**Waffle stick maker: product brief**

**Who and why**
Families in Thailand want hot waffle sticks at home: sausages on skewers, baked in batter. This is a mains table-top appliance that bakes them between two hot, patterned plates.

**Goals**
- Bakes six sticks at once. Each sausage, up to 90 x 22 mm with round ends, on a 3.5 mm skewer, gets at least 4 mm of batter all round.
- A batch takes 6 minutes at most, once hot.
- The cooking face is at 170 to 195 °C when the user is told it is ready, with at most 20 K between hollows.
- Nothing to set. It shows that it has power and when it is ready.
- The lid stands open by itself, and the appliance doesn't tip.
- One hand opens it, with 30 N at most. The handles can be held bare-handed during baking.

**Constraints**
- Shut, without its cord: 280 mm wide, 270 mm deep, 110 mm high at most.
- Mass with cord: 1.8 kg at most.
- Rising batter lifts the front of the lid with up to 30 N. It may rise 1 mm at most.
- 220 V, 50 Hz; earthed TIS 166 plug; round cord, 3 x 0.75 mm², 6.8 mm across.
- IEC 60335-2-9: no live part within the test finger's reach, open or shut; 60 N pull on the cord; earth path of 0.1 ohm at most; the housing must not melt if the temperature control sticks on.

**Volume and making**
- 100,000 a year.
- We are a small-appliance maker with moulding, casting, press, machining, coating and assembly shops. Outside suppliers cover wire and turned parts, rubber, glass, extrusions, electronics and certified electrical parts.

The designer's answer:

**What six sticks ask for**

A 22 mm sausage with 4 mm of batter needs 30 mm between the plates. I make each hollow 17 mm deep, about 108 mm long and 39 mm wide. Diamond pads stand 1.3 mm proud of its wall for the waffle pattern. The thinnest batter is then 17 - 1.3 - 11 = 4.7 mm. Each plate has half of a 4 mm skewer groove.

One load is about 430 g of batter and sausage. Heating it by 70 K takes 99 kJ, and boiling off 30 g of water takes 68 kJ. At 640 W that is 260 s, so I choose 320 W per plate.

**Two columns of three**

Six hollows side by side at a 45.5 mm pitch need a 276 mm plate. With the shells that is about 284 mm, over the limit. Two columns of three fit a 240 x 140 mm plate. The skewers leave at the sides, clear of hinge and handle, through a 12 mm gap between the shell rims.

Two plates milled from 20 mm aluminium slab would weigh about 2.1 kg before anything else is added. A die casting can follow the hollows with a 1.5 mm skin and a 2.4 mm deck, so I use A380 with a PTFE coat on the cooking side.

**One casting, turned over**

Separate upper and lower plates would need two dies. Instead, the right-hand hollows have rims 1.2 mm high and the left-hand ones have seats 1.2 mm deep. Turned over, the same casting fits itself. Rim and seat form a step against leaking batter, and they are also the closing stop.

The hinge could sit in the shells, but then rims and seats would have to meet through two mouldings and their mounts. I cast the knuckles on the plates. Each stainless pin is pressed into one knuckle and has 0.3 mm of radial float in the other, so that the rims settle the position of the faces. A lug behind each outer knuckle stops the lid at 103°, where its own weight holds it.

**Even heat, and a control that may stick**

A tubular heater, 6.5 mm across, runs in a loop on each plate's back. Its front run lies between the front and middle rows, so it heats both. Short cast lugs are peened over the tube, which saves separate clamps.

A 170 °C disc thermostat on the upper plate switches both heaters. A red lamp shows power. A green lamp across the thermostat lights when the contacts open.

If the contacts weld, a thermal fuse on the lower plate cuts the live lead. The shells are glass-filled PBT, which melts at about 223 °C. A common 240 °C fuse would act too late, so I take 216 °C.

**Keeping hot plates off plastic shells**

Bolted straight to the shells, the plates would heat the bosses to nearly their own temperature. Each plate instead has two front tabs in PPS shoes and two rear ears on 3 mm PPS spacers. PPS bushes keep the screws off the ears. A 0.4 mm aluminium shield behind each heater takes its direct radiation, and slots in the floor let cool air in.

The handles are loops with a 161 x 38 mm opening. The grip starts about 50 mm in front of the plate.

**Wires across a moving hinge**

Four leads cross to the lid. Loose, they could be pinched or touched. They run in a 5.4 mm bore glass sleeve inside a coiled steel guard, clipped to both plates. It bows into the hinge gap as the lid shuts. A cast apron round the terminals and the shield behind them keep fingers out. Each plate has its own earth screw, so earthing doesn't depend on the hinge.

**Holding down rising batter**

The lid's own weight gives only a few newtons at the front, against 30 N. A steel over-centre clasp would hold but needs several pieces. I use one nylon latch instead: its eye snaps on a bar moulded in the lid, and its hook springs 0.8 mm to get behind a ledge in the base. The ledge slopes, so that load draws the hook in. Zigzag ribs stiffen both handles.

**Making 100,000 a year**

- **Plates:** die-cast with draft, then drilled, tapped, coated with the back masked, and peened over the heater.
- **Shells, covers, latch, cord clamp, lenses and PPS parts:** injection-moulded. The shells have 2 mm walls, and their moulds need no slides.
- **Shields and fuse clamp:** progressive stamping, one thickness each.
- **Pins:** cold-headed with a rolled knurl.
- **Guard:** coiled as a spring.
- **Foot pads:** compression-moulded rubber.
- **Bought:** heaters, thermostat, fuse, lamps, terminal block, cord with plug, sleeve, clips and screws, all to standard sizes but the heaters, which are bent to order.

**Building outwards from the plates**

1. Fit heaters and shoes to both plates, hinge the plates together, and open them.
2. Add the guard, leads, fuse, thermostat, earths and shields from behind.
3. Lower the plates on the base, slide them 5.7 mm forward so that the shoes enter their pockets, and drive the rear screws.
4. Lay on the lid shell with its lamps, screw it down, and add the handle cover, which traps the upper tabs.
5. Snap on the latch, connect and clamp the cord, close the terminal cover, and push in the feet.

**Check against the brief**

The model doesn't yet have the changes asked for below: its hollows have no cradles, its handles no stiffer ribs and its latch no stiffer arm.

- **Six sticks, 4 mm of batter:** six sticks met; the batter missed. It is 4.7 mm with the sausage centred. But the groove holds the skewer at one end only, over 8 mm and with 0.5 mm of play, so the sausage's far end, 100 mm away, can tip by up to 0.5 x 100 / 8 = 6 mm until the batter sets. Before the plates' die is made, each hollow must get a cradle of slim pips near its inner end, to keep the sausage within 4.7 - 4 = 0.7 mm of centre. The pips leave pinholes where the 4 mm is still missed, so the buyer must agree to them first, and the baked stick's release must be tried.
- **Batch in 6 minutes:** to be tested. The sum above gives 4.4 minutes without losses.
- **Face at 170 to 195 °C, within 20 K:** to be tested. Estimates are 179 °C at the signal and 13 K between rows.
- **Nothing to set, power and ready shown:** met, by a fixed thermostat, a red lamp and a green one.
- **Lid stands open, no tipping:** met. The open lid's centre of mass is roughly 35 mm behind the rear feet and the base's about 90 mm in front of them, and the halves weigh about the same, so together they balance (90 - 35) / 2 = 27.5 mm in front of the rear feet.
- **Opening force, 30 N:** to be tested. Estimate 13 to 21 N. The hook's tip stands only 2.6 mm off the latch's arm for this: at 3.7 mm, with the small clearance given below, it would have to spring 1.3 mm instead of 0.8 mm. The handles and the arm give as the hook springs, so the stiffening asked for below will raise the force.
- **Handles held bare-handed:** to be tested.
- **Size:** met. 248 x 235 x 98 mm, of 280 x 270 x 110 mm allowed.
- **Mass, 1.8 kg:** not shown yet. I estimate 1.5 to 1.6 kg with the cord, but the pieces' masses must be added up, stiffer ribs included.
- **Lid rise, 1 mm at 30 N:** missed. With 0.6 mm of clearance square to its ledge, the hook would let the lid rise about 0.75 mm. The handles, at an estimated 45 N/mm, add another 0.7 mm, so the front would rise about 1.4 mm even with a rigid latch. I therefore give the hook 0.2 mm, for a rise of 0.25 + 0.7 = 0.95 mm from these two. But the latch's 1.4 mm arm runs 3.2 mm beside the line of pull, so it bends and adds an estimated 0.2 to 0.5 mm. That makes 1.15 to 1.45 mm, with nothing left for moulding scatter. At the front hollows it is 0.8 to 1.0 mm, within the 1.2 mm step. Before the moulds of the shells and the latch are made, the handles need stiffer ribs and the latch a stiffer arm, worked out together against the scatter between hook and ledge and the 30 N for opening.
- **Supply, plug and cord:** met. 220 V heaters, TIS 166 plug, 3 x 0.75 mm² cord, 6.8 mm across.
- **Test finger, cord pull, earth path:** to be tested.
- **Stuck control:** to be tested. The fuse is rated 7 K below the shells' melting point.
- **100,000 a year:** open. The processes suit it, but cycle times and cavities must be worked out, first for the 200,000 plates.

Four weak spots stay open. The low fuse rating is meant to protect the shells but leaves only about 4 K, by estimate, between the hottest normal use and the fuse's lowest opening point. Unless measurements show more room, the shells need a plastic that melts higher, and the fuse a higher rating. The guard's coils come nearly solid when the lid is shut, so their pitch must be worked out before ordering. The handle cover is narrow in the middle and relies on the lid's partition beneath it; if it gives under the hand, its rib must be deeper. The overlap of hook and ledge must be proved on first samples, and the ledge recut if it falls short.

design.py (build123d, millimetres) builds the pieces and their assembly, and ends with product, the parts list, where each made piece names the folder of its shop programs. Its other words: bodies: what moves as one, the first standing still; joins: how the copies of a body hold; joints: a tree, each at 0 in the pose drawn; after: joints that move first; holds_by: the pair that keeps a setting, or hand, or load; flexible: thin and springy; stops: copies that meet at the end of a range; springs: their two ends; cables: drawn only; order: each copy with the way it comes from, and how far; show: about six seconds of the product at work; set: formed after fitting; slings: cloth or cord fast to two bodies; bends: pressed aside as the other moves; in_place: wound, tied or threaded where it sits; yearly: how many are made in a year; spec: the ratings, loads, sizes and flows of such a product; turn: leaves its place by turning. Part 1 of 2:

FILE: design.py
"""Six-stick waffle maker. Plates, shells and their fittings are drawn face up, with the cooking face at z = 0."""
import math
from copy import deepcopy
from functools import cache

from build123d import *


FACE_Z, HINGE_Y, OPEN = 55, 82.5, 103  # cooking face above the table, hinge axis, lid on its stop

# Cooking plate
PLATE_W, PLATE_D, PLATE_R, DECK, SKIRT = 240, 140, 7, 2.4, 5
COLUMN, ROW, STICK = 116.5, 45.5, 69  # pitches of the hollows, and the length of their straight part
HOLLOW_R, HOLLOW_Z, SKIN = 19.5, 2.5, 1.5
PAD, PAD_SIDE, PAD_R, PAD_EDGE, PAD_PITCH, PAD_DRAFT = 1.3, 11.4, 2, 0.5, 19.5, 4
RIM_R, SEAT_R, RIM_H, SKEWER = 21, 22, 1.2, 4
KNUCKLE_R, KNUCKLE_W, KNUCKLE_X, KNUCKLE_GAP = 7, 7, 70.5, 0.4
STOP_BACK, STOP_TOP, STOP_UNDER = 12, 5.2, 3
PIN_D, PIN_NECK, PIN_HEAD, PIN_L, PIN_KNURL = 4.06, 5, 7, 14, 6
PIN_SEAT, PIN_BORE, PIN_SINK = 4, 5.6, 8.2  # the pin floats in its bore, so that the faces shut flat
EARS, EAR_W, EAR_T = [(-45, 75.5), (55, 75.5)], 11, 2.5
TAB_X, TAB_W, TAB_T, TAB_TIP = 75, 12, 3, -76
TAB_DRAFT, EAR_BORE = 3, 5.8  # draft of the tabs, the ears and the ears' cored holes
HEATER_D, HEATER_X, HEATER_Y, HEATER_R, HEATER_Z, HEATER_END = 6.5, 88, -33, 14, -22.2, 24  # the front run also heats the middle row
WEB, SADDLE_W, LUG_L, LUG_H, LUG_STAKED, LUG_PITCH, LUG_DRAFT = 2.6, 9.6, 5, 2.1, 1.8, 13, 2
STAT_Y, STAT_Z, STAT_H, STAT_NIP, STAT_PITCH = -19, -9.5, 6, 0.3, 24  # half-inch disc thermostat
EARTH_Y, EARTH_Z = 60, -11.5
FUSE_D, FUSE_L, FUSE_Y, CLIP_T, CLIP_W, CLIP_X, CLIP_LEG = 6.2, 28, -15, 0.8, 8, (-2.4, 16), 3.5
APRON_X, APRON_Y, APRON_Z, APRON_T, APRON_DRAFT = (-33, 40), 69.5, -27, 2.6, 1.5
APRON_ENDS = (58.5, 49.8)  # one leaves a gate for the sleeve, the other runs into the heater's saddle
GUARD_D, GUARD_WIRE, GUARD_AT, GUARD_OVER = 8, 0.7, (-28, 71, -10.5), 4.5  # where it is clipped, and how far it runs on
BAND_W, BAND_T, BAND_HOLE, BAND_BOSS = 7, 0.6, 8.5, 6  # the guard's P-clips
SLEEVE_D, SLEEVE_BORE, SLEEVE_END, SLEEVE_LOOP = 6.4, 5.4, (-26, 54, -25), (12, 19)

# Shells
WALL, DRAFT, HALF, FRONT, REAR = 2, 2, 121.5, -139.5, 95
BOW_R, NOSE_R, REAR_R = 360, 56, 24
HANDLE_Y, HANDLE_Z, RIM_Y, RIM_Z, REAR_Z, BEAD, BEAD_H = -72, -1.5, 66, -6.2, -17.5, 2, 4.5
GRIP_Y, GRIP_FRONT, GRIP_BOW, GRIP_R, GRIP_Z = -83, -120.6, 390, 16, -15.5  # the hand opening
NOTCH, NOTCH_Y, LEDGE_Y, LEDGE_Z, RAMP_Z = 18.5, -127.8, -130.5, -15.5, -12
NOSE_Z, HEEL_Z = -16, -32  # lower edge of the base's handle
FLOOR_Z, FLOOR_R = -40, 8
CROWN_Y, CROWN_Z, CROWN_R, CROWN_EDGE = 15, -42, 472, 6  # top of the lid
RIB, HINGE_RIBS, HINGE_RIB_Y = 1.3, (-80, -60.5, 60.5, 80), 85
TRUSS = [(20, -137), (36, -119), (53, -135), (68, -115), (88, -126), (80, -104), (114, -100), (88, -73)]  # ribs in the handles
FEET = [(-95, -56, 45), (95, -56, 135), (-85, 85, -90), (85, 85, -90)]  # x, y, heading
FOOT_R, FOOT_L, FOOT_Z, FOOT_DRAFT, FOOT_HOLE = 6, 12, -54, 5, 4
COVER_SCREWS, SINK = [(-95.5, -82.3), (95.5, -82.3), (-44.7, -127), (44.7, -127)], 2.6
COVER_RIB_X, COVER_RIB_Y, COVER_RIB_Z = 91, -79.3, -10.5  # stiffens the cover's narrow middle
SPACER_D, SPACER_H, SPACER_SKIRT, SHOE, SLIDE = 9.6, 3, 2, 1.5, 5.7  # heat breaks, and how far the shoes slide into the base
BUSH_D, BUSH_HEAD, BUSH_T, SHOE_GRIP = 5.6, 8, 1.5, 0.04
SHIELD_T, SHIELD_Z, SHIELD_W, SHIELD_Y, SHIELD_R, SHIELD_LIP, SHIELD_SLOT = 0.4, -31, 232, (-63, 86), 21, 8, 3.2
SHIELD_SCREWS, SHIELD_HOLE, WINDOW = [(-68, 0), (68, 0)], 4.5, (0, 30, 36, 28, 6)  # window: x, y, width, length, corner
LAMPS, LENS_D, LENS_Z, LENS_GRIP, LENS_LEG, LAMP_D = [(-11, ROW / 2), (11, ROW / 2)], 8.4, -41, 7, 3.4, 6
BOX_X, BOX_Y, BOX_ROOF, BOX_Z = 26, (32.5, 91.5), -34, -50  # cord pocket
BOX_SCREWS, CLAMP_SCREWS, CLAMP_Z = [(-20, 62), (20, 62)], [(-8, 76), (8, 76)], -44.5
WAY_X, WAY_Y, WAY_Z, WAY_WALL = 7, (34, 39.5), -27.5, 1.5  # the leads' way out of the pocket
CORD_D, CORD_Z, GROMMET, BLOCK_Y, POLE = 6.8, -42, 10, 51, 10

# Latch, measured from its bar
BAR_D, BAR_Y, BAR_Z = 4.6, -134.2, -11.3
LATCH_W, LATCH_L, LATCH_T, THUMB_R, EYE_R, EYE_MOUTH, EYE_GRIP = 34, 38, 1.4, 30, 3.9, 4.1, 0.2
HOOK_AT, HOOK_H, HOOK_RAKE, HOOK_RAMP, LATCH_LEAN = 27.55, 2.6, 26, 2, 27  # it lies in its mould leaning by LATCH_LEAN
LATCH_SHUT, LATCH_BACK = 103, -122

CUT, KEEP = Mode.SUBTRACT, Mode.INTERSECT
ON, UNDER = (Align.CENTER, Align.CENTER, Align.MIN), (Align.CENTER, Align.CENTER, Align.MAX)
ROWS, SIDES = (-ROW, 0, ROW), (-1, 1)
HOLLOWS = [(s * COLUMN / 2, y) for s in SIDES for y in ROWS]
SADDLES = [(Location((s * x, y, HEATER_Z), heading), lugs) for s in SIDES
           for x, y, heading, lugs in ((52, ROW, 0, 4), (48, HEATER_Y, 0, 4), (HEATER_X, 0, 90, 3))]
STAT_PAD = STAT_Z + STAT_H - STAT_NIP
TAPPED = [*[(s * STAT_PITCH / 2, STAT_Y, STAT_Z, 3, 2.5, 6, 6.8) for s in SIDES], (0, EARTH_Y, EARTH_Z, 4, 3.3, 7.4, 8.5),
          *[(x, y, SHIELD_Z + SHIELD_T, 4, 3.3, 8, 9.5) for x, y in SHIELD_SCREWS]]  # x, y, z, thread, drill, thread depth, drill depth
PIN_X = KNUCKLE_X + KNUCKLE_GAP / 2 + KNUCKLE_W
BOSS_Z = -SKIRT - EAR_T - SPACER_H
SHOE_Z, SHOE_X = -SKIRT - TAB_T - SHOE, TAB_W / 2 + SHOE
LENS_TIP = (LENS_D / 2 - 0.25, LENS_GRIP + 2)  # radius and height of the legs' ends

# Places
BASE, FLIP = Pos(0, 0, FACE_Z), Rot(0, 180, 0)
LID = BASE * Pos(0, HINGE_Y) * Rot(-OPEN, 0, 0) * Pos(0, -HINGE_Y) * FLIP
HALVES, PLUG = (BASE, LID), (25, 215, 13)
SPAN = (LID * Pos(GUARD_AT)).position - (BASE * Pos(GUARD_AT)).position  # from clip to clip
GUARD_L, GUARD_WAY, BAND_R = SPAN.length + 2 * GUARD_OVER, SPAN.normalized(), GUARD_D / 2 + BAND_T
GUARD_END = Vector(GUARD_AT) - GUARD_WAY * GUARD_OVER
SLANT = Location((*GUARD_AT[:2], 0), math.degrees(math.atan2(SPAN.Y, SPAN.X)))
BAND = SLANT * Pos(0, 0, GUARD_AT[2]) * Rot(-90 - APRON_DRAFT, 0, -math.degrees(math.asin(GUARD_WAY.Z)))
BAND_SEAT = BAND * Pos(0, BAND_HOLE, -BAND_R)


def tan(degrees):
    return math.tan(math.radians(degrees))


def drafted(sketch, z0, z1, draft):
    """A sketch at height z0, drawn to z1. It narrows on the way, or widens if the draft is negative."""
    with BuildPart() as solid:
        with BuildSketch(Plane.XY.offset(z0)):
            add(sketch)
        extrude(amount=z1 - z0, taper=draft)
    return solid.part


def block(x0, x1, y0, y1, z0, z1, draft=0, r=0):
    """A drafted block that has its full size at z0."""
    with BuildSketch() as plan:
        with Locations(((x0 + x1) / 2, (y0 + y1) / 2)):
            Rectangle(abs(x1 - x0), abs(y1 - y0))
        if r:
            fillet(plan.vertices(), r)
    return drafted(plan.sketch, z0, z1, draft)


def posts(places, d, z0, z1, draft):
    """Drafted round bosses or core pins, d across at z0."""
    ends = [d / 2, d / 2 - abs(z1 - z0) * tan(draft)]
    with BuildPart() as solid:
        with Locations([(x, y, min(z0, z1)) for x, y in places]):
            Cone(*(ends if z1 > z0 else ends[::-1]), abs(z1 - z0), align=ON)
    return solid.part


def across(points, x0, x1):
    """A side profile (y, z), drawn from x0 to x1."""
    with BuildPart() as solid:
        with BuildSketch(Plane.YZ.offset(x0)):
            Polygon(*points, align=None)
        extrude(amount=x1 - x0, dir=(1, 0, 0))
    return solid.part


def turned(points):
    """A half section (radius, z), revolved."""
    with BuildPart() as solid:
        with BuildSketch(Plane.XZ):
            Polygon(*points, align=None)
        revolve()
    return solid.part


@cache
def trough(r):
    """Half a round-ended stick."""
    with BuildPart() as solid:
        with BuildSketch(Plane.XY.offset(HOLLOW_Z)):
            SlotCenterToCenter(STICK, 2 * r)
            split(bisect_by=Plane.XZ)
        revolve(axis=Axis((0, 0, HOLLOW_Z), (1, 0, 0)), revolution_arc=180)
    return solid.part


def pad(x, y):
    """A diamond that stands PAD proud of the trough's wall."""
    bottom, off_axis = HOLLOW_Z - HOLLOW_R - 1, math.hypot(max(abs(x) - STICK / 2, 0), y)
    level = min(HOLLOW_Z - math.sqrt(max((HOLLOW_R - PAD) ** 2 - off_axis ** 2, 0)), -4)
    spread = (level - bottom) * tan(PAD_DRAFT)
    with BuildPart() as diamond:
        with BuildSketch(Plane.XY.offset(bottom)):
            with Locations((x, y)):
                RectangleRounded(PAD_SIDE + 2 * spread, PAD_SIDE + 2 * spread, PAD_R + spread, rotation=45)
        extrude(amount=-bottom, taper=PAD_DRAFT)
        add(trough(HOLLOW_R - PAD), mode=CUT)
        if off_axis < PAD_PITCH * 0.6:  # the whole diamonds are bevelled; the others run out at the rim
            top = diamond.faces().filter_by(lambda face: face.geom_type in (GeomType.CYLINDER, GeomType.SPHERE))
            chamfer([edge for edge in diamond.edges() if sum(edge in face.edges() for face in top) == 1], PAD_EDGE)
    return diamond.part


@cache
def hollow():
    """The room for half a waffle: a trough with a lattice of pads."""
    lattice = [(i, j) for i in range(-6, 7) for j in range(-2, 3) if (i + j) % 2 == 0 and abs(i) + abs(j) <= 6]
    with BuildPart() as room:
        add(trough(HOLLOW_R))
        add([pad(i * PAD_PITCH / 2, j * PAD_PITCH / 2) for i, j in lattice], mode=CUT)
    return room.part


def knuckle(x0, stop):
    """A hinge arm and its barrel; the outer one has a lug that the other plate's arm lands on."""
    x1, lean = x0 + KNUCKLE_W, OPEN - 90
    land = HINGE_Y + KNUCKLE_R / math.cos(math.radians(lean))
    lug = [(land, 0), (land + STOP_TOP * tan(lean), STOP_TOP), (HINGE_Y + STOP_BACK - 0.5, STOP_TOP),
           (HINGE_Y + STOP_BACK, 0), (HINGE_Y + STOP_BACK - 0.3, -STOP_UNDER), (land + 0.3, -STOP_UNDER)]
    with BuildPart() as arm:
        with BuildSketch(Plane.YZ.offset(x0)):
            with Locations((HINGE_Y, 0)):
                Circle(KNUCKLE_R)
            Polygon((PLATE_D / 2 - 5, -KNUCKLE_R), (HINGE_Y, -KNUCKLE_R), (HINGE_Y, 0), (PLATE_D / 2 - 5.5, 0), align=None)
            if stop:
                Polygon((HINGE_Y, -KNUCKLE_R), *lug[4:1:-1], (HINGE_Y, STOP_TOP), align=None)
        extrude(amount=KNUCKLE_W)
        add(block(x0, x1, 0, 100, 0, 10, 1.5) + block(x0, x1, 0, 100, 0, -10, 1.5), mode=KEEP)
        if stop:
            add(across(lug, x0 - KNUCKLE_GAP - KNUCKLE_W, x0 + 1) & (block(x0 - KNUCKLE_W, x1, 0, 100, 0, 10, 1.5) + block(x0 - KNUCKLE_W, x1, 0, 100, 0, -10, 1.5)))
            add(block(x1 - 3, x1 + 1, HINGE_Y - 8, land, STOP_TOP - 0.5, 10, -3), mode=CUT)
    return arm.part


@cache
def heater_tube():
    """One loop over the backs of the hollows, open at the back."""
    with BuildPart() as tube:
        with BuildLine(Plane.XY.offset(HEATER_Z)):
            FilletPolyline((HEATER_END, ROW), (HEATER_X, ROW), (HEATER_X, HEATER_Y), (-HEATER_X, HEATER_Y), (-HEATER_X, ROW), (-HEATER_END, ROW), radius=HEATER_R)
        with BuildSketch(Plane((HEATER_END, ROW, HEATER_Z), x_dir=(0, 0, -1), z_dir=(1, 0, 0))):
            Circle(HEATER_D / 2)
        sweep()
    return tube.part


def lugs(count, staked):
    """Pairs of short lugs along a saddle: upright as cast, then peened down so that they spread over the tube. Their flanks keep the die's draft."""
    with BuildPart() as pairs:
        with GridLocations(LUG_PITCH, 0, count, 1):
            if staked:
                add(block(-LUG_L / 2, LUG_L / 2, -SADDLE_W / 2, SADDLE_W / 2, 0, -LUG_STAKED, LUG_DRAFT))
                Cylinder(HEATER_D / 2, LUG_L, rotation=(0, 90, 0), mode=CUT)
            else:
                add([block(-LUG_L / 2, LUG_L / 2, s * HEATER_D / 2, s * SADDLE_W / 2, 0, -LUG_H, LUG_DRAFT) for s in SIDES])
    return pairs.part


def deck():
    """The flat of the plate, its skirt, and the backs of the hollows."""
    x, y = PLATE_W / 2, PLATE_D / 2
    with BuildPart() as flat:
        add(block(-x, x, -y, y, -SKIRT, 0, DRAFT, PLATE_R))
        fillet(flat.edges().group_by(Axis.Z)[-1], 0.8)
        add(block(2 - x, x - 2, 2 - y, y - 2, -SKIRT, -DECK, 3, PLATE_R - 2), mode=CUT)
        with Locations(HOLLOWS):
            add(trough(HOLLOW_R + SKIN) & block(-x, x, -y, y, -2, -30))
        fillet(flat.faces().filter_by(Plane.XY).filter_by_position(Axis.Z, -DECK - 0.1, -DECK + 0.1).edges(), 0.8)
    return flat.part


def apron():
    """The wall that keeps fingers and drips from the terminals. The guard is clipped to its slanted corner."""
    face, screw = -BAND_R - (GUARD_AT[2] + 2) * tan(APRON_DRAFT), (SLANT.inverse() * BAND_SEAT).position
    with BuildSketch() as plan:
        with Locations((sum(APRON_X) / 2, 0)):
            Rectangle(APRON_X[1] - APRON_X[0], 2 * APRON_Y)
        with Locations(SLANT * Pos(0, face)):
            Rectangle(100, 40, align=(Align.CENTER, Align.MIN), mode=CUT)
        fillet(plan.vertices(), APRON_T + 0.6)
    with BuildSketch() as inner:
        offset(plan.sketch, -APRON_T)
    with BuildPart() as wall:
        add(drafted(plan.sketch, -2, APRON_Z, APRON_DRAFT))
        add(drafted(inner.sketch, -2, APRON_Z, -APRON_DRAFT), mode=CUT)
        add([block(-s * 2, s * 100, -100, end, APRON_Z, -2, APRON_DRAFT) for s, end in zip(SIDES, APRON_ENDS)], mode=CUT)
        add(SLANT * block(screw.X - 3.6, screw.X + 3.6, face - BAND_BOSS, face - 1, -2, screw.Z - 3.6, APRON_DRAFT, 1))
    return wall.part


@cache
def plate_body():
    x, y = PLATE_W / 2, PLATE_D / 2
    with BuildPart() as plate:
        # web and saddles that carry the heater
        add(block(-HEATER_X - WEB / 2, HEATER_X + WEB / 2, HEATER_Y - WEB / 2, ROW + WEB / 2, HEATER_Z + 2, -2, -1.5, HEATER_R + WEB / 2))
        add(block(-HEATER_X + WEB / 2, HEATER_X - WEB / 2, HEATER_Y + WEB / 2, ROW - WEB / 2, HEATER_Z + 2, -1, 1.5, HEATER_R - WEB / 2), mode=CUT)
        add(block(-HEATER_END - 8, HEATER_END + 8, 0, y, HEATER_Z, -1, 1), mode=CUT)
        add([place * block(3 - n * LUG_PITCH / 2, n * LUG_PITCH / 2 - 3, -SADDLE_W / 2, SADDLE_W / 2, 0, -2 - HEATER_Z, -1.5) for place, n in SADDLES])
        add(heater_tube(), mode=CUT)
        add(deck())
        for s in SIDES:
            add([block(s * (x - 10), s * (x - 1), row - 2.5, row + 2.5, -4, -2, -5) for row in ROWS])  # under the skewer grooves
            add(block(s * TAB_X - TAB_W / 2, s * TAB_X + TAB_W / 2, TAB_TIP, 3.5 - y, -SKIRT, -SKIRT - TAB_T, TAB_DRAFT))
            add(block(s * TAB_X - TAB_W / 2, s * TAB_X + TAB_W / 2, 1 - y, 3.5 - y, -SKIRT, -2, -TAB_DRAFT))
        for ex, ey in EARS:
            with BuildSketch(Plane.XY.offset(-SKIRT)):
                with Locations((ex, ey)):
                    Circle(EAR_W / 2)
                    Rectangle(EAR_W, ey - y + 6, align=(Align.CENTER, Align.MAX))
            extrude(amount=-EAR_T, taper=TAB_DRAFT)
            add(block(ex - EAR_W / 2, ex + EAR_W / 2, y - 6, y - 1, -SKIRT, -2, -TAB_DRAFT))
        add(posts(EARS, EAR_BORE, -SKIRT, -SKIRT - EAR_T, -TAB_DRAFT), mode=CUT)
        add([knuckle(KNUCKLE_X + KNUCKLE_GAP / 2, True), knuckle(-KNUCKLE_X + KNUCKLE_GAP / 2, False), apron()])
        # seats for thermostat or fuse, beside the heater's front run; bosses for the earth lead and the shield
        add(posts([(0, STAT_Y)], 17, STAT_PAD, -2, -10))
        add([posts([(hx, hy)], d + 3.5, z, -2, -2) for hx, hy, z, d, *_ in TAPPED])
        add([posts([(hx, hy)], 3, z, z + 7, 2) for hx, hy, z, d, *_ in TAPPED if d == 4], mode=CUT)
        # raised rims on one side, which land in the other plate's sunken seats
        for s, r in ((1, RIM_R), (-1, SEAT_R)):
            with BuildSketch():
                with Locations([(s * COLUMN / 2, row) for row in ROWS]):
                    SlotCenterToCenter(STICK, 2 * r)
            extrude(amount=s * RIM_H, taper=15, mode=Mode.ADD if s > 0 else CUT)
        with Locations([(COLUMN / 2, row) for row in ROWS]):
            add(trough(HOLLOW_R) & block(-x, x, -y, y, 0, 2), mode=CUT)
        with BuildSketch(Plane.YZ.offset(x - 12), Plane.YZ.offset(-x - 1)):  # skewer grooves
            with Locations([(row, 0) for row in ROWS]):
                Circle(SKEWER / 2)
                Trapezoid(SKEWER + 6 * tan(5), 3, 85, rotation=180, align=(Align.CENTER, Align.MAX))
        extrude(amount=13, mode=CUT)
    return plate.part


def make_plate(staked=True, drilled=True):
    with BuildPart() as plate:
        add(plate_body())
        add([place * lugs(n, staked) for place, n in SADDLES])
        if drilled:
            add([Pos(x, y, z) * turned([(0, 0), (d / 2, 0), (d / 2, thread), (drill / 2, thread), (drill / 2, depth), (0, depth + 0.3 * drill)])
                 for x, y, z, d, drill, thread, depth in TAPPED], mode=CUT)
            with Locations(BAND_SEAT):
                Hole(1.5, BAND_BOSS)
            with Locations(Plane.YZ.offset(PIN_X) * Pos(HINGE_Y, 0)):
                CounterSinkHole(PIN_BORE / 2, PIN_SINK / 2, KNUCKLE_W + 0.1, counter_sink_angle=90)
            with Locations(Plane.YZ.offset(-KNUCKLE_X) * Pos(HINGE_Y, 0)):
                Cylinder(PIN_SEAT / 2, KNUCKLE_W + 1, align=ON, mode=CUT)
    return plate.part - [Pos(*place) * deepcopy(hollow()) for place in HOLLOWS]


def pin_profile():
    """The head's face is at z = 0. The knurled tip is pressed in until the shoulder lands on the inner knuckle."""
    r, neck, head, shoulder = PIN_D / 2, PIN_NECK / 2, PIN_HEAD / 2, -KNUCKLE_W - KNUCKLE_GAP - 0.1
    return [(0, 0), (head, 0), (head, -0.2), (neck, neck - head - 0.2), (neck, shoulder), (r, shoulder), (r, 0.4 - PIN_L), (r - 0.4, -PIN_L), (0, -PIN_L)]


def make_hinge_pin():
    return turned(pin_profile())


def outline(inset=0):
    """The plan of both shells."""
    with BuildSketch() as plan:
        with Locations((0, REAR - inset)):
            Rectangle(2 * (HALF - inset), 300, align=(Align.CENTER, Align.MAX))
        with Locations((0, FRONT + BOW_R)):
            Circle(BOW_R - inset, mode=KEEP)
        fillet(plan.vertices().group_by(Axis.Y)[0], NOSE_R - inset)
        fillet(plan.vertices().group_by(Axis.Y)[-1], REAR_R - inset)
    return plan.sketch


def opening(more=0):
    """The plan of the hand opening."""
    with BuildSketch() as plan:
        with Locations((0, GRIP_FRONT + GRIP_BOW)):
            Circle(GRIP_BOW + more)
        with Locations((0, GRIP_Y + more)):
            Rectangle(500, 100, align=(Align.CENTER, Align.MAX), mode=KEEP)
        fillet(plan.vertices(), GRIP_R + more)
    return plan.sketch


def above_rim():
    """The rims lie below the plate, and fall away behind it so that the lid can open."""
    front = [(HANDLE_Y + (HANDLE_Z - z) * tan(DRAFT), z) for z in (20, RIM_Z)]
    return across([*front, (RIM_Y, RIM_Z), (REAR - 3, REAR_Z), (200, REAR_Z), (200, 20)], -200, 200)


def rim_bead():
    """The lip along each side, and the small ear at its front end."""
    with BuildPart() as bead:
        add(drafted(outline(-BEAD), RIM_Z, RIM_Z - BEAD_H, DRAFT))
        chamfer(bead.edges().group_by(Axis.Z)[0], 1.5)
        add(drafted(outline(WALL / 2), RIM_Z, RIM_Z - BEAD_H, DRAFT), mode=CUT)
        add(block(-200, 200, HANDLE_Y - 1, 200, 0, -20), mode=KEEP)
        add(posts([(s * (HALF + 0.4), HANDLE_Y - 1) for s in SIDES], 4.2, HANDLE_Z, RIM_Z - BEAD_H, DRAFT))
    return bead.part

def mounts():
    """Bosses for the plate's ears, tied to the back wall."""
    return [posts(EARS, 7, BOSS_Z, -50, -0.5), *[block(x - 0.8, x + 0.8, y + 2, REAR, REAR_Z, -50, -0.5) for x, y in EARS]]


def mount_holes(floor):
    return posts(EARS, 2.8, BOSS_Z, floor, 0.3)


def truss(edge, root):
    """Zigzag ribs, which keep the bow of a handle from twisting under the latch."""
    runs = [(Vector(s * x0, y0), Vector(s * (x1 - x0), y1 - y0)) for s in SIDES for (x0, y0), (x1, y1) in zip(TRUSS, TRUSS[1:])]
    return [Location(start, math.degrees(math.atan2(run.Y, run.X))) * block(0, run.length, -RIB / 2, RIB / 2, edge, root, -0.5) for start, run in runs]

@cache
def tub(inset):
    with BuildPart() as solid:
        with BuildSketch(Plane.XY.offset(HANDLE_Z)):
            add(outline(inset))
            with Locations((0, HANDLE_Y - WALL + inset)):
                Rectangle(300, 300, align=(Align.CENTER, Align.MIN), mode=KEEP)
        extrude(amount=FLOOR_Z + inset - HANDLE_Z, taper=DRAFT)
        fillet(solid.edges().group_by(Axis.Z)[0], FLOOR_R - inset)
    return solid.part


def feet(inset):
    with BuildSketch() as plan:
        with Locations([Location((x, y), heading) for x, y, heading in FEET]):
            SlotCenterPoint((FOOT_L / 2, 0), (FOOT_L, 0), 2 * (FOOT_R - inset + inset * tan(FOOT_DRAFT)))
    with BuildPart() as solid:
        add(drafted(plan.sketch, FOOT_Z + inset, FLOOR_Z + FLOOR_R - 1, -FOOT_DRAFT))
        fillet(solid.edges().group_by(Axis.Z)[0], 2 - 0.6 * inset)
    return solid.part


def recess(more, bottom):
    """The latch's place in the base's handle: a ramp that ends in the ledge."""
    side = [(-150, HANDLE_Z), (NOTCH_Y + more, HANDLE_Z), (LEDGE_Y + more + 0.1, RAMP_Z), (LEDGE_Y + more - 0.1, 2 * LEDGE_Z - RAMP_Z), (-150, 2 * LEDGE_Z - RAMP_Z)]
    return across(side, -30, 30) & block(-NOTCH - more, NOTCH + more, -145, -100, HANDLE_Z, bottom, DRAFT)


def tab_channel(x):
    """The way by which the mould reaches up under the handle to form a tab's pocket.."""
    under = HANDLE_Z - WALL
    return block(x - SHOE_X - 0.3, x + SHOE_X + 0.3, TAB_TIP - SHOE - 1, HANDLE_Y + WALL * tan(DRAFT), under, FLOOR_Z - 1, -DRAFT)


def cord_pocket(more=0):
    return block(-BOX_X - more, BOX_X + more, BOX_Y[0] - more, BOX_Y[1] + more, BOX_Z, BOX_ROOF + more, 1, 3 + more)


def make_base_shell():
    under = HANDLE_Z - WALL
    with BuildPart() as handle:
        add(truss(GRIP_Z + 0.3, under + 1))
        add([block(x - RIB / 2, x + RIB / 2, GRIP_Y, HANDLE_Y, GRIP_Z + 1, under + 1, -0.5) for x in (-50, 50)])
        add(block(-RIB / 2, RIB / 2, GRIP_Y, HANDLE_Y, GRIP_Z - 4, under + 1, -0.5))
        add([drafted(opening(WALL), HANDLE_Z, GRIP_Z, 1), recess(WALL, LEDGE_Z)])
        add(across([(LEDGE_Y + 0.5, LEDGE_Z), (LEDGE_Y + 3, LEDGE_Z), (LEDGE_Y + 3, LEDGE_Z + 2.5 * tan(HOOK_RAKE + LATCH_SHUT - 90))], -NOTCH, NOTCH), mode=CUT)  # the hook's seat
        add(drafted(outline(1.5), HANDLE_Z, HEEL_Z, 1), mode=KEEP)
        add(drafted(outline(), HANDLE_Z, HEEL_Z, DRAFT) - drafted(outline(2.8), under, HEEL_Z - 1, -0.5))
        add(across([(FRONT - 1, 0), (FRONT - 1, NOSE_Z), (HANDLE_Y - 0.5, HEEL_Z), (HANDLE_Y - 0.5, 0)], -200, 200), mode=KEEP)
        add([drafted(opening(), HANDLE_Z, GRIP_Z - 0.1, 1), recess(0, -19)], mode=CUT)
    with BuildPart() as inside:
        add(mounts())
        add(block(-BOX_X - 2, BOX_X + 2, BOX_Y[0] - 2, REAR, FLOOR_Z, BOX_ROOF + WALL, 1, 2))
        add([block(s * TAB_X - SHOE_X - 3, s * TAB_X + SHOE_X + 3, HANDLE_Y - 2, HANDLE_Y + 2.6, SHOE_Z, FLOOR_Z, -DRAFT) for s in SIDES])
        add(tub(WALL / 2), mode=KEEP)
    with BuildPart() as base:
        add([handle.part, tub(0), rim_bead(), feet(0)])
        back = REAR + (BOX_ROOF + 3 - HANDLE_Z) * tan(DRAFT)
        add(block(-BOX_X - 2.5, BOX_X + 2.5, BOX_Y[0] - 2.5, back, BOX_ROOF + 3, BOX_Z, DRAFT, 5))
        add([tub(WALL), feet(WALL), above_rim()], mode=CUT)
        add(inside.part)
        add([cord_pocket(), mount_holes(FLOOR_Z + WALL), *[tab_channel(s * TAB_X) for s in SIDES]], mode=CUT)
        # in the cord pocket: bosses, the cord's saddle and pegs for the terminal block
        add([posts(BOX_SCREWS, 6, BOX_Z + SINK, BOX_ROOF + 1, -1), posts(CLAMP_SCREWS, 6, CLAMP_Z, BOX_ROOF + 1, -1)])
        add(block(-6, 6, CLAMP_SCREWS[0][1] - 0.8, CLAMP_SCREWS[0][1] + 0.8, CLAMP_Z + 5, BOX_ROOF + 1, -1))
        add(posts([(s * POLE / 2, BLOCK_Y) for s in SIDES], 2.8, BOX_ROOF + 1, BOX_ROOF - 6, 0.5))
        add([posts(BOX_SCREWS, 2.3, BOX_Z + SINK, BOX_ROOF, 0.5), posts(CLAMP_SCREWS, 2.3, CLAMP_Z, BOX_ROOF, 0.5)], mode=CUT)
        # the wire way's collar rises through the shield: it keeps the leads off its edge, and spills out of the pocket
        add(block(-WAY_X - WAY_WALL, WAY_X + WAY_WALL, WAY_Y[0] - WAY_WALL, WAY_Y[1] + WAY_WALL, BOX_ROOF + 1, WAY_Z, 1, 2 + WAY_WALL))
        add(block(-WAY_X, WAY_X, *WAY_Y, BOX_ROOF, WAY_Z, -0.6, 2), mode=CUT)
        with BuildSketch(Plane.XZ.offset(1 - BOX_Y[1])):
            with Locations((0, CORD_Z)):
                Circle(GROMMET / 2)
                Trapezoid(GROMMET + 20 * tan(1), 10, 89, align=(Align.CENTER, Align.MAX))
        extrude(amount=-5, mode=CUT)
        with BuildSketch(Plane.XY.offset(FLOOR_Z - 1)):  # vents
            with Locations((-55, -20), (55, -20), (-55, 40), (55, 40)):
                with GridLocations(8, 0, 5, 1):
                    SlotOverall(26, 3, rotation=90)
        extrude(amount=WALL + 2, mode=CUT)
        with Locations([(x, y, FOOT_Z) for x, y, _ in FEET]):
            Cylinder(FOOT_HOLE / 2, WALL + 1, align=ON, mode=CUT)
    return base.part


@cache
def dome(inset):
    with BuildPart() as solid:
        with BuildSketch(Plane.YZ):
            with Locations((CROWN_Y, CROWN_Z + CROWN_R)):
                Circle(CROWN_R - inset)
        extrude(amount=200, both=True)
        add(drafted(outline(inset), HANDLE_Z, CROWN_Z - 1, DRAFT), mode=KEEP)
        fillet(solid.faces().sort_by(Axis.Z)[0].edges(), CROWN_EDGE - inset)
    return solid.part


def notch_face_side():
    """The latch notch flares from the bar toward the handle's face."""
    return block(-NOTCH, NOTCH, -145, NOTCH_Y - 0.3, BAR_Z, 0, -DRAFT)


def make_lid_shell():
    under = HANDLE_Z - WALL
    with BuildPart() as lid:
        add(mounts())
        add([block(x - 1, x + 1, HINGE_RIB_Y, REAR, REAR_Z, -50, -0.5) for x in HINGE_RIBS])
        add(block(-HALF, HALF, HANDLE_Y - 2.2, HANDLE_Y - 0.7, under, -50, -0.5))  # partition
        add([block(s * TAB_X - SHOE_X - 0.3, s * TAB_X + SHOE_X + 0.3, HANDLE_Y - 4, HANDLE_Y + 1, SHOE_Z, 0, -3) for s in SIDES], mode=CUT)
        add(truss(under - SINK - 0.3, -35))
        add([posts(COVER_SCREWS, 6, under - SINK, -50, -0.5), posts(LAMPS, LENS_D + 3.2, LENS_Z + LENS_GRIP, -50, -9)])
        add([drafted(opening(1.5), HANDLE_Z, CROWN_Z, -1.5), block(-NOTCH - 2.5, NOTCH + 2.5, FRONT, GRIP_FRONT + 1, HANDLE_Z, CROWN_Z, -0.5)])
        add(dome(WALL / 2), mode=KEEP)
        add(dome(0) + rim_bead() - dome(WALL) - above_rim())
        add([drafted(opening(), HANDLE_Z, CROWN_Z, -1), notch_face_side(), mount_holes(-35.5)], mode=CUT)
        add(block(-NOTCH + 0.14, NOTCH - 0.14, -145, GRIP_FRONT - 2.5, under, CROWN_Z, -1), mode=CUT)
        add([posts(COVER_SCREWS[:2], 2.3, under - SINK, -29, 0.3), posts(COVER_SCREWS[2:], 2.3, under - SINK, -17.5, 0.5)], mode=CUT)
        with Locations(Plane.YZ * Pos(BAR_Y, BAR_Z)):
            Cylinder(BAR_D / 2, 2 * NOTCH + 2)
            with Locations([(0, 0, s * (LATCH_W / 2 + 1.5)) for s in SIDES]):
                Cylinder(BAR_D / 2 + 1.2, 2.6)  # collars keep the latch in the middle
        with Locations([(x, y, LENS_Z) for x, y in LAMPS]):
            Cylinder(LENS_D / 2, LENS_GRIP + 1, align=ON, mode=CUT)
            Cylinder(LENS_D / 2 + 1.4, 3, align=UNDER, mode=CUT)
    return lid.part


def sunk_seats(places, face, way):
    """Cups that sink screw heads under a cover's face, and their hollows."""
    cups = posts(places, 10, face + way, face + way * (WALL + SINK), 2)
    return cups, [posts(places, 6.8, face, face + way * SINK, 3), posts(places, 3.3, face, face + way * 5, 0.5)]


def make_handle_cover():
    cups, seats = sunk_seats(COVER_SCREWS, HANDLE_Z, -1)
    with BuildPart() as cover:
        with BuildSketch(Plane.XY.offset(HANDLE_Z)):
            add(outline(WALL + 0.3))
            add(opening(1.8), mode=CUT)
            with Locations((0, HANDLE_Y + 0.8)):
                Rectangle(300, 100, align=(Align.CENTER, Align.MAX), mode=KEEP)
            with Locations((0, FRONT)):
                Rectangle(2 * NOTCH + 5.6, 60, mode=CUT)
        extrude(amount=-WALL)
        add([cups, block(-COVER_RIB_X, COVER_RIB_X, COVER_RIB_Y - RIB / 2, COVER_RIB_Y + RIB / 2, HANDLE_Z - WALL, COVER_RIB_Z, 1)])
        add(seats, mode=CUT)
    return cover.part


def latch_back():
    """The outer face of the latch (y, z), from its eye to the thumb lip."""
    return [(0, -EYE_R), (-HOOK_AT - 3, -EYE_R), (-LATCH_L - 1, -EYE_R - 3)]


def make_latch():
    """Its eye is sprung on the bar. The hook's ramp rides under the ledge, and its tip springs up behind it."""
    inner, tip = LATCH_T - EYE_R, HOOK_AT - HOOK_H * tan(HOOK_RAKE)
    nose, top = tip + HOOK_RAMP * tan(30), inner + HOOK_H + HOOK_RAMP
    heel = nose + 0.5 + (top - inner) * tan(LATCH_LEAN + 1)
    with BuildSketch() as section:
        Circle(EYE_R)
        Polygon(*latch_back()[::-1], (0, 0), (0.5 - EYE_R, 1.8), (-2 - EYE_R, inner), (-HOOK_AT, inner), (-tip, inner + HOOK_H), (-nose, top),
                (-nose - 0.5, top), (-heel, inner), (-LATCH_L - 1, inner - 3), align=None)
        Circle((BAR_D - EYE_GRIP) / 2, mode=CUT)
        Polygon((-EYE_MOUTH / 2 + 0.45, 0), (EYE_MOUTH / 2 - 0.45, 0), (EYE_MOUTH / 2 + 2.35, 5), (-EYE_MOUTH / 2 - 2.35, 5), align=None, mode=CUT)
    reach = LATCH_L * math.cos(math.radians(LATCH_LEAN)) - 2.5
    with BuildSketch() as plan:
        with Locations((0, THUMB_R - reach)):
            Circle(THUMB_R)
        Rectangle(LATCH_W + 0.2, 2 * reach + 2, mode=KEEP)
        fillet(plan.vertices().group_by(Axis.Y)[0], 5)
    with BuildPart() as latch:
        with BuildSketch(Plane.YZ):
            add(section.sketch, rotation=LATCH_LEAN)
        extrude(amount=LATCH_W, both=True)
        add(drafted(plan.sketch, -25, 5, 0.6), mode=KEEP)
        with Locations(Rot(LATCH_LEAN, 0, 0) * Pos(0, 3 - LATCH_L, -1.1)):
            Sphere(3, mode=CUT)  # the dimple in the thumb lip
    return latch.part


def shield_holes():
    """Slots that clear the bosses and ribs at the back."""
    with BuildSketch() as holes:
        with Locations([(x, y) for x, y in EARS] + [(x, HINGE_RIB_Y - 1.5) for x in HINGE_RIBS]):
            Rectangle(SHIELD_SLOT, 20, align=(Align.CENTER, Align.MIN))
        with Locations([(x, y - SLIDE / 2) for x, y in EARS]):
            SlotCenterToCenter(SLIDE, SPACER_D + 1, rotation=90)
    return holes.sketch


def make_heat_shield():
    """It is screwed to the bare back of its plate, which earths it, and with the apron it shuts the live parts in."""
    (front, rear), t = SHIELD_Y, SHIELD_T
    with BuildPart() as shield:
        with BuildSketch(Plane.XY.offset(SHIELD_Z)) as plan:
            with Locations((0, front)):
                Rectangle(SHIELD_W, rear - front, align=(Align.CENTER, Align.MIN))
            fillet(plan.vertices().group_by(Axis.Y)[-1], SHIELD_R)
            add(shield_holes(), mode=CUT)
            with Locations(WINDOW[:2]):
                RectangleRounded(*WINDOW[2:], mode=CUT)
            with Locations(SHIELD_SCREWS):
                Circle(SHIELD_HOLE / 2, mode=CUT)
        extrude(amount=t)
        with BuildSketch(Plane.YZ):  # the lip that stiffens it and screens the handle
            with Locations((front, SHIELD_Z + 3 * t)):
                Circle(3 * t)
                Circle(2 * t, mode=CUT)
                Rectangle(2, 2, align=Align.MAX, mode=KEEP)
            with Locations((front - 3 * t, SHIELD_Z + 3 * t)):
                Rectangle(t, SHIELD_LIP, align=Align.MIN)
        extrude(amount=SHIELD_W / 2, both=True)
    return shield.part


def make_tab_shoe():
    """Its mouth is at z = 0; the sole runs on under the tab's root. The pocket has the tab's drafted section, and grips it all round."""
    depth, x, y = -PLATE_D / 2 - 0.5 - TAB_TIP, SHOE_X, TAB_T / 2 + SHOE
    with BuildPart() as shoe:
        add([block(-x, x, -y, y, 0, depth + SHOE, 0.6), block(-x, x, -y, -TAB_T / 2, 0, -3.5, 0.6)])
        with BuildSketch():
            Trapezoid(TAB_W - SHOE_GRIP, TAB_T - SHOE_GRIP, 90 - TAB_DRAFT, rotation=180)
        extrude(amount=depth, mode=CUT)
    return shoe.part


def make_ear_spacer():
    return turned([(2, 0), (3.6, 0), (3.65, -SPACER_SKIRT), (SPACER_D / 2, -SPACER_SKIRT), (SPACER_D / 2 - 0.1, SPACER_H), (2.05, SPACER_H)])


def make_ear_bush():
    """It keeps the screw off the hot ear, so that the screw doesn't carry heat into the shell's boss."""
    r, head, end = BUSH_D / 2, BUSH_HEAD / 2, 0.2 - EAR_T
    return turned([(1.9, end), (r - 0.05, end), (r, 0), (head, 0), (head - 0.05, BUSH_T), (1.95, BUSH_T)])


def make_lens():
    """Two narrow legs snap behind the lid's boss; the lamp, pushed in between them, locks them."""
    r, bore, end = LENS_D / 2 - 0.05, LAMP_D / 2 - 0.15, LENS_TIP[1]
    with BuildPart() as lens:
        add(turned([(0, -1.8), (r + 1.2, -1.8), (r + 1.3, 0), (r, 0), (r, LENS_GRIP), (r + 0.4, LENS_GRIP), LENS_TIP, (bore, end), (bore, 0), (0, 0)]))
        fillet(lens.edges().group_by(Axis.Z)[0], 1)
        add([block(s * LENS_LEG / 2, s * 10, -10, 10, 0, end, -0.6) for s in SIDES], mode=CUT)
    return lens.part


def make_foot_pad():
    r = FOOT_HOLE / 2
    return turned([(0, -FACE_Z - FOOT_Z), (4, -FACE_Z - FOOT_Z), (4, 0), (r, 0), (r, WALL), (r + 0.6, WALL), (r - 0.6, WALL + 2), (0, WALL + 2)])


def make_terminal_cover():
    cups, seats = sunk_seats(BOX_SCREWS, BOX_Z - WALL, 1)
    with BuildPart() as cover:
        add([block(-BOX_X - 1.8, BOX_X + 1.8, BOX_Y[0] - 1.8, BOX_Y[1] + 1.8, BOX_Z, BOX_Z - WALL, DRAFT, 4.3), cups])
        add(block(0.1 - GROMMET / 2, GROMMET / 2 - 0.1, BOX_Y[1] + 0.1, BOX_Y[1] + 1.6, BOX_Z, CORD_Z - GROMMET / 2, 1))  # closes the grommet's notch
        add([block(x - 0.7, x + 0.7, BLOCK_Y - 7, BLOCK_Y + 7, BOX_Z, BOX_ROOF - 13, 1) for x in (-POLE / 2, POLE / 2)])  # keep the block on its pegs
        add(seats, mode=CUT)
    return cover.part


def make_cord_clamp():
    x, y = CLAMP_SCREWS[1]
    with BuildPart() as clamp:
        with BuildSketch(Plane.XY.offset(CLAMP_Z)):
            with Locations((0, y)):
                SlotCenterToCenter(2 * x, 8)
        extrude(amount=-2.8, taper=DRAFT)
        add([block(-4, 4, y + s * 2.6 - 0.6, y + s * 2.6 + 0.6, CLAMP_Z, CLAMP_Z + 0.8, 15) for s in SIDES])  # teeth
        add(posts(CLAMP_SCREWS, 3.3, CLAMP_Z, CLAMP_Z - 3, 1), mode=CUT)
    return clamp.part


def make_fuse_clamp():
    """A strip that presses the fuse on its seat, with a leg that keeps it there."""
    (x0, x1), t = CLIP_X, CLIP_T
    with BuildPart() as clamp:
        with BuildSketch(Plane.XZ):
            with Locations((x0, t)):
                Circle(2 * t)
                Circle(t, mode=CUT)
                Rectangle(4, 4, align=Align.MAX, mode=KEEP)
            with Locations((x0, -t)):
                Rectangle(x1 - x0, t, align=Align.MIN)
            with Locations((x0 - 2 * t, t)):
                Rectangle(t, CLIP_LEG, align=Align.MIN)
        extrude(amount=CLIP_W / 2, both=True)
        with Locations((STAT_PITCH / 2, 0)):
            Hole(1.7)
    return clamp.part


def make_wire_guard():
    """Both ends are clipped to the plates, which earths it. As the lid shuts it bows back into the hinge gap."""
    with BuildPart() as guard:
        Cylinder(GUARD_D / 2, GUARD_L, align=ON)
        Cylinder(GUARD_D / 2 - GUARD_WIRE, GUARD_L, align=ON, mode=CUT)
    return guard.part


# Bought parts

def make_screw(d, length, head, high, point):
    with BuildPart() as screw:
        Cylinder(head / 2, high, align=ON)
        fillet(screw.edges().group_by(Axis.Z)[-1], 0.45 * high)
        add(turned([(0, 0), (d / 2, 0), (d / 2, point - length), (max(d / 2 - point, 0.3), -length), (0, -length)]))
        with PolarLocations(0, 2, angular_range=180):
            add(across([(-0.3 * head, high), (0.3 * head, high), (0.4, 0.3 * high), (-0.4, 0.3 * high)], -0.4, 0.4), mode=CUT)
    return screw.part


@cache
def sleeve_line():
    """From inside the lower apron, through the guard, to inside the upper one."""
    bend = [Vector(SLEEVE_END), Vector(SLEEVE_END) - (SLEEVE_LOOP[1], 0, 0), GUARD_END - GUARD_WAY * SLEEVE_LOOP[0], GUARD_END]
    with BuildLine() as line:
        Bezier([at(BASE, *point) for point in bend])
        Line(GUARD_A, GUARD_B)
        Bezier([at(LID, *point) for point in bend[::-1]])
    return line.wire()


def make_wire_sleeve():
    with BuildPart() as sleeve:
        with BuildSketch(sleeve_line() ^ 0):
            Circle(SLEEVE_D / 2)
            Circle(SLEEVE_BORE / 2, mode=CUT)
        sweep(path=sleeve_line())
    return sleeve.part


def make_guard_clip():
    """Its loop lies along x, and its two tails are screwed down together."""
    with BuildPart() as clip:
        with BuildSketch(Plane.YZ):
            Circle(BAND_R)
            with Locations((0, -BAND_R)):
                Rectangle(BAND_HOLE + BAND_W / 2, 2 * BAND_T, align=Align.MIN)
            Circle(GUARD_D / 2, mode=CUT)
        extrude(amount=BAND_W / 2, both=True)
        with Locations((0, BAND_HOLE)):
            Hole(1.7)
    return clip.part


def make_heater_seals():
    with BuildPart() as seals:
        with Locations([Plane.YZ.offset(s * (HEATER_END - 2)) * Pos(ROW, HEATER_Z) for s in SIDES]):
            Cylinder(HEATER_D / 2 - 0.5, 4)
    return seals.part


def make_heater_tabs():
    with BuildPart() as tabs:
        with Locations([(s * (HEATER_END - 9), ROW, HEATER_Z) for s in SIDES]):
            Box(10, 4.8, 0.8)
    return tabs.part


def make_thermostat_cap():
    """The sensing cap, bedded in paste. Two M3 screws spring the bracket's ears down by STAT_NIP, which presses it on its seat."""
    with BuildPart() as cap:
        Cylinder(8, STAT_H, align=ON)
        with BuildSketch(Plane.XY.offset(STAT_H)):
            Circle(9)
        with BuildSketch(Plane.XY.offset(STAT_H - STAT_NIP)):
            SlotCenterToCenter(STAT_PITCH, 7.5)
            with GridLocations(STAT_PITCH, 0, 2, 1):
                Circle(1.7, mode=CUT)
        extrude(amount=0.8)
        with Locations((0, 0, 0.6)):
            Cylinder(7.5, 13, align=ON, mode=CUT)
    return cap.part


def make_thermostat_body():
    return turned([(0, 0.6), (7.5, 0.6), (7.5, 13), (0, 13)])


def make_thermostat_tabs():
    with BuildPart() as tabs:
        with Locations((-6, 0, 13), (6, 0, 13)):
            Box(0.8, 6.3, 8, align=ON)
    return tabs.part


def make_fuse():
    r, end = FUSE_D / 2, FUSE_L / 2
    return turned([(0, -end), (0.6, -end), (0.6, -11), (r, -9), (r, 9), (0.6, 11), (0.6, end), (0, end)])


def make_lamp():
    with BuildPart() as lamp:
        Cylinder(LAMP_D / 2, 20, align=ON)
        fillet(lamp.edges().group_by(Axis.Z)[0], 2)
    return lamp.part


def make_earth_ring():
    with BuildPart() as ring:
        with BuildSketch():
            Circle(4)
            Rectangle(3.4, 8, align=(Align.CENTER, Align.MAX))
            Circle(2.15, mode=CUT)
        extrude(amount=0.8)
        with Locations(Plane.XZ.offset(6) * Pos(0, 1.9)):
            Cylinder(1.8, 6, align=ON)
    return ring.part


def make_lock_washer():
    return turned([(2.05, 0), (3.8, 0), (3.8, 0.9), (2.05, 0.9)])

def make_block_contacts():
    with BuildPart() as contacts:
        with GridLocations(POLE, 0, 3, 1):
            with Locations((0, 0, 4)):
                Cylinder(2.2, 12, rotation=(90, 0, 0))
                with GridLocations(0, 7, 1, 2):
                    Cylinder(1.8, 6, align=ON)
                Cylinder(1.4, 12, rotation=(90, 0, 0), mode=CUT)
    return contacts.part


def make_block_body():
    with BuildPart() as body:
        Box(3 * POLE - 2, 16, 13, align=ON)
        with GridLocations(POLE, 0, 2, 1):
            Cylinder(1.5, 13, align=ON, mode=CUT)
        with GridLocations(POLE, 0, 3, 1):
            with Locations((0, 0, 4)):
                Cylinder(2.2, 16, rotation=(90, 0, 0), mode=CUT)
                with GridLocations(0, 7, 1, 2):
                    Cylinder(1.9, 9, align=ON, mode=CUT)
    return body.part

def make_grommet():
    r = GROMMET / 2
    return turned([(3.4, -3), (r + 1.8, -3), (r + 1.8, -1), (r, -1), (r, 1), (r + 1.8, 1), (r + 1.8, 3), (3.4, 3)])


def make_plug():
    """TIS 166: pins of 4.8, live and neutral 19 apart."""
    with BuildPart() as plug:
        with BuildSketch(Plane.XZ):
            RectangleRounded(35, 26, 9)
        extrude(amount=28, taper=10)
        with Locations(Plane.XZ.offset(28)):
            Cone(6.5, 4.5, 22, align=ON)
        with Locations([Plane.XZ * Pos(x, z) for x, z in ((-9.5, -5), (9.5, -5), (0, 6.9))]):
            Cylinder(2.4, 19, align=UNDER)
    return plug.part


def at(half, *point):
    return tuple((half * Pos(*point)).position)


def way(half, *direction):
    return list(Vector(at(half, *direction)) - half.position)


GUARD_A, GUARD_B = [at(half, *GUARD_END) for half in HALVES]
OUT, BACK = way(LID, 0, 0, 1), way(LID, 0, 0, -1)
UP, DOWN, HINGE = [0, 0, 1], [0, 0, -1], at(BASE, 0, HINGE_Y, 0)


def copies(name, first, last):
    return [f"{name}-{n}" for n in range(first, last + 1)]


def put(names, direction, travel=40):
    return {"put": [names] if isinstance(names, str) else names, "from": direction, "travel": travel}


def unit(name, **pieces):
    """The pieces of one bought unit: material, finish and grams of each."""
    return {piece.replace("_", " "): {"bought": name, "material": m, "finish": f, "grams": g} for piece, (m, f, g) in pieces.items()}


def plate_steps(n, half):
    """A plate gets its heater and its shoes."""
    return [{"put": [f"Cooking plate-{n}"]}, put([f"Heater {part}-{n}" for part in ("tube", "seals", "tabs")], way(half, 0, 0, -1)),
            put(copies("Tab shoe", 2 * n - 1, 2 * n), way(half, 0, -1, 0))]


def earth_steps(n, half):
    """A wired plate gets its earth lead, and is shut in by its shield."""
    names = [f"Earth ring-{n}", f"Lock washer-{n}", f"Earth screw-{n}", f"Heat shield-{n}",
             copies("Lock washer", 2 * n + 1, 2 * n + 2), copies("Shield screw", 2 * n - 1, 2 * n)]
    return [put(name, way(half, 0, 0, -1)) for name in names]


def wire(finish, lower=(), upper=(), core=None, d=1.8):
    """A lead through points of the base and of the lid; core: its place in the sleeve, if it crosses the hinge."""
    path = [("base", Vector(at(BASE, *p))) for p in lower]
    if core:
        steps = [k / 20 for k in (0, 1, 2, 3, 4, 5, 15, 16, 17, 18, 19, 20)]
        path += [("base" if t < 0.5 else "lid", Plane(sleeve_line() @ t, z_dir=sleeve_line() % t, x_dir=(sleeve_line() % t).cross(Vector(0, -1, 1))).from_local_coords(core)) for t in steps]
    path += [("lid", Vector(at(LID, *p))) for p in upper]
    heading = [(path[min(k + 1, len(path) - 1)][1] - path[max(k - 1, 0)][1]).normalized() for k in range(len(path))]
    return {"d": d, "finish": finish, "through": [[body, list(p), list(h)] for (body, p), h in zip(path, heading)]}


def from_block(x):
    middle = sum(WAY_Y) / 2
    return [(x, BLOCK_Y - 6, BOX_ROOF - 4), (x, BLOCK_Y - 10, BOX_ROOF - 4), (0.4 * x, middle, BOX_ROOF - 1), (0.4 * x, middle, WAY_Z + 1)]


def from_lamp(n, x):
    (lx, ly), z = LAMPS[n], LENS_Z + 20
    return [(lx + x, ly, z), (lx + x, ly - 2, z + 3), (lx + x, ly - 8, z - 1)]


# Terminals, with the leads spot-welded to their tabs; live runs block, fuse, thermostat, both heaters side by side, block
STAT_IN, STAT_OUT = [(s * 6, STAT_Y, STAT_PAD - 19) for s in SIDES]
HEAT_N, HEAT_L = [(s * (HEATER_END - 13.5), ROW, HEATER_Z) for s in SIDES]
FUSE_Z = (STAT_PAD + STAT_Z) / 2
FUSE_OUT, FUSE_IN = [(0, FUSE_Y + s * (FUSE_L - 1) / 2, FUSE_Z) for s in SIDES]
EARTH = (0, EARTH_Y - 11.5, EARTH_Z - 1.9)
LIVE, NEUTRAL, EARTHED = "brown silicone", "blue silicone", "green-yellow silicone"
CORD_END = (0, CLAMP_SCREWS[0][1] - 7, CORD_Z)
EARTH_SLACK = [(0, BLOCK_Y + 16, BOX_Z + 3), (0, BLOCK_Y + 12, BOX_Z + 4)]  # if the cord slips, its earth core comes taut last

THERMOSTAT = ["Thermostat cap-1", "Thermostat body-1", "Thermostat tabs-1"]
SHELL = "PBT-GF30 V0"

if __name__ == "__main__":
    plate, shield, shoe, spacer, foot, pin = make_plate(), make_heat_shield(), make_tab_shoe(), make_ear_spacer(), make_foot_pad(), make_hinge_pin()
    lens, lamp, ring, washer, seals, tabs = make_lens(), make_lamp(), make_earth_ring(), make_lock_washer(), make_heater_seals(), make_heater_tabs()
    long_screw, cover_screw, bush, clip = make_screw(3.5, 19, 6.6, 2.9, 2.8), make_screw(2.9, 9.5, 5.5, 2.4, 2.3), make_ear_bush(), make_guard_clip()
    m3, m4 = make_screw(3, 6, 5.6, 2.4, 0.36), make_screw(4, 8, 8, 3.1, 0.48)
    stat, terminals = LID * Pos(0, STAT_Y, STAT_PAD) * FLIP, BASE * Pos(0, BLOCK_Y, BOX_ROOF) * FLIP
    assembly = Compound(children=[
        BASE * make_base_shell(),  # Base shell-1
        LID * make_lid_shell(),  # Lid shell-1
        LID * make_handle_cover(),  # Handle cover-1
        LID * Pos(0, BAR_Y, BAR_Z) * Rot(-LATCH_LEAN, 0, 0) * make_latch(),  # Latch-1
        *[half * plate for half in HALVES],  # Cooking plate
        *[half * Pos(PIN_X + 0.1, HINGE_Y) * Rot(0, 90, 0) * pin for half in (LID, BASE)],  # Hinge pin
        Plane(GUARD_A, z_dir=GUARD_WAY).location * make_wire_guard(),  # Wire guard-1
        make_wire_sleeve(),  # Wire sleeve-1
        *[half * BAND * clip for half in HALVES],  # Guard clip
        *[half * shield for half in HALVES],  # Heat shield
        *[half * Pos(s * TAB_X, -PLATE_D / 2 - 0.5, -SKIRT - TAB_T / 2) * Rot(90, 0, 0) * shoe for half in HALVES for s in SIDES],  # Tab shoe
        *[half * Pos(x, y, BOSS_Z) * spacer for half in HALVES for x, y in EARS],  # Ear spacer
        *[half * Pos(x, y, -SKIRT) * bush for half in HALVES for x, y in EARS],  # Ear bush
        *[half * Pos(x, y, BUSH_T - SKIRT) * long_screw for half in HALVES for x, y in EARS],  # Plate screw
        *[half * Pos(x, y, SHIELD_Z - 0.9) * FLIP * m4 for half in HALVES for x, y in SHIELD_SCREWS],  # Shield screw
        *[LID * Pos(x, y, HANDLE_Z - SINK) * cover_screw for x, y in COVER_SCREWS],  # Cover screw
        *[BASE * Pos(x, y, BOX_Z - WALL + SINK) * FLIP * cover_screw for x, y in BOX_SCREWS],  # Cover screw
        *[BASE * Pos(x, y, CLAMP_Z - 2.8) * FLIP * cover_screw for x, y in CLAMP_SCREWS],  # Cover screw
        *[half * heater_tube() for half in HALVES],  # Heater tube
        *[half * seals for half in HALVES],  # Heater seals
        *[half * tabs for half in HALVES],  # Heater tabs
        *[half * Pos(0, EARTH_Y, EARTH_Z) * FLIP * ring for half in HALVES],  # Earth ring
        *[half * Pos(0, EARTH_Y, EARTH_Z - 0.8) * FLIP * washer for half in HALVES],  # Lock washer
        *[half * Pos(x, y, SHIELD_Z) * FLIP * washer for half in HALVES for x, y in SHIELD_SCREWS],  # Lock washer
        *[half * Pos(0, EARTH_Y, EARTH_Z - 1.7) * FLIP * m4 for half in HALVES],  # Earth screw
        stat * make_thermostat_cap(),  # Thermostat cap-1
        stat * make_thermostat_body(),  # Thermostat body-1
        stat * make_thermostat_tabs(),  # Thermostat tabs-1
        BASE * Pos(0, FUSE_Y, FUSE_Z) * Rot(90, 0, 0) * make_fuse(),  # Thermal fuse-1
        BASE * Pos(0, STAT_Y, STAT_Z) * make_fuse_clamp(),  # Fuse clamp-1
        *[half * Pos(s * STAT_PITCH / 2, STAT_Y, STAT_Z - 0.8) * FLIP * m3 for half, s in ((BASE, 1), (LID, -1), (LID, 1))],  # Fixing screw
        *[half * BAND_SEAT * Pos(0, 0, 2 * BAND_T) * m3 for half in HALVES],  # Fixing screw
        LID * Pos(*LAMPS[0], LENS_Z) * lens,  # Red lens-1
        LID * Pos(*LAMPS[1], LENS_Z) * lens,  # Green lens-1
        LID * Pos(*LAMPS[0], LENS_Z) * lamp,  # Neon lamp-1
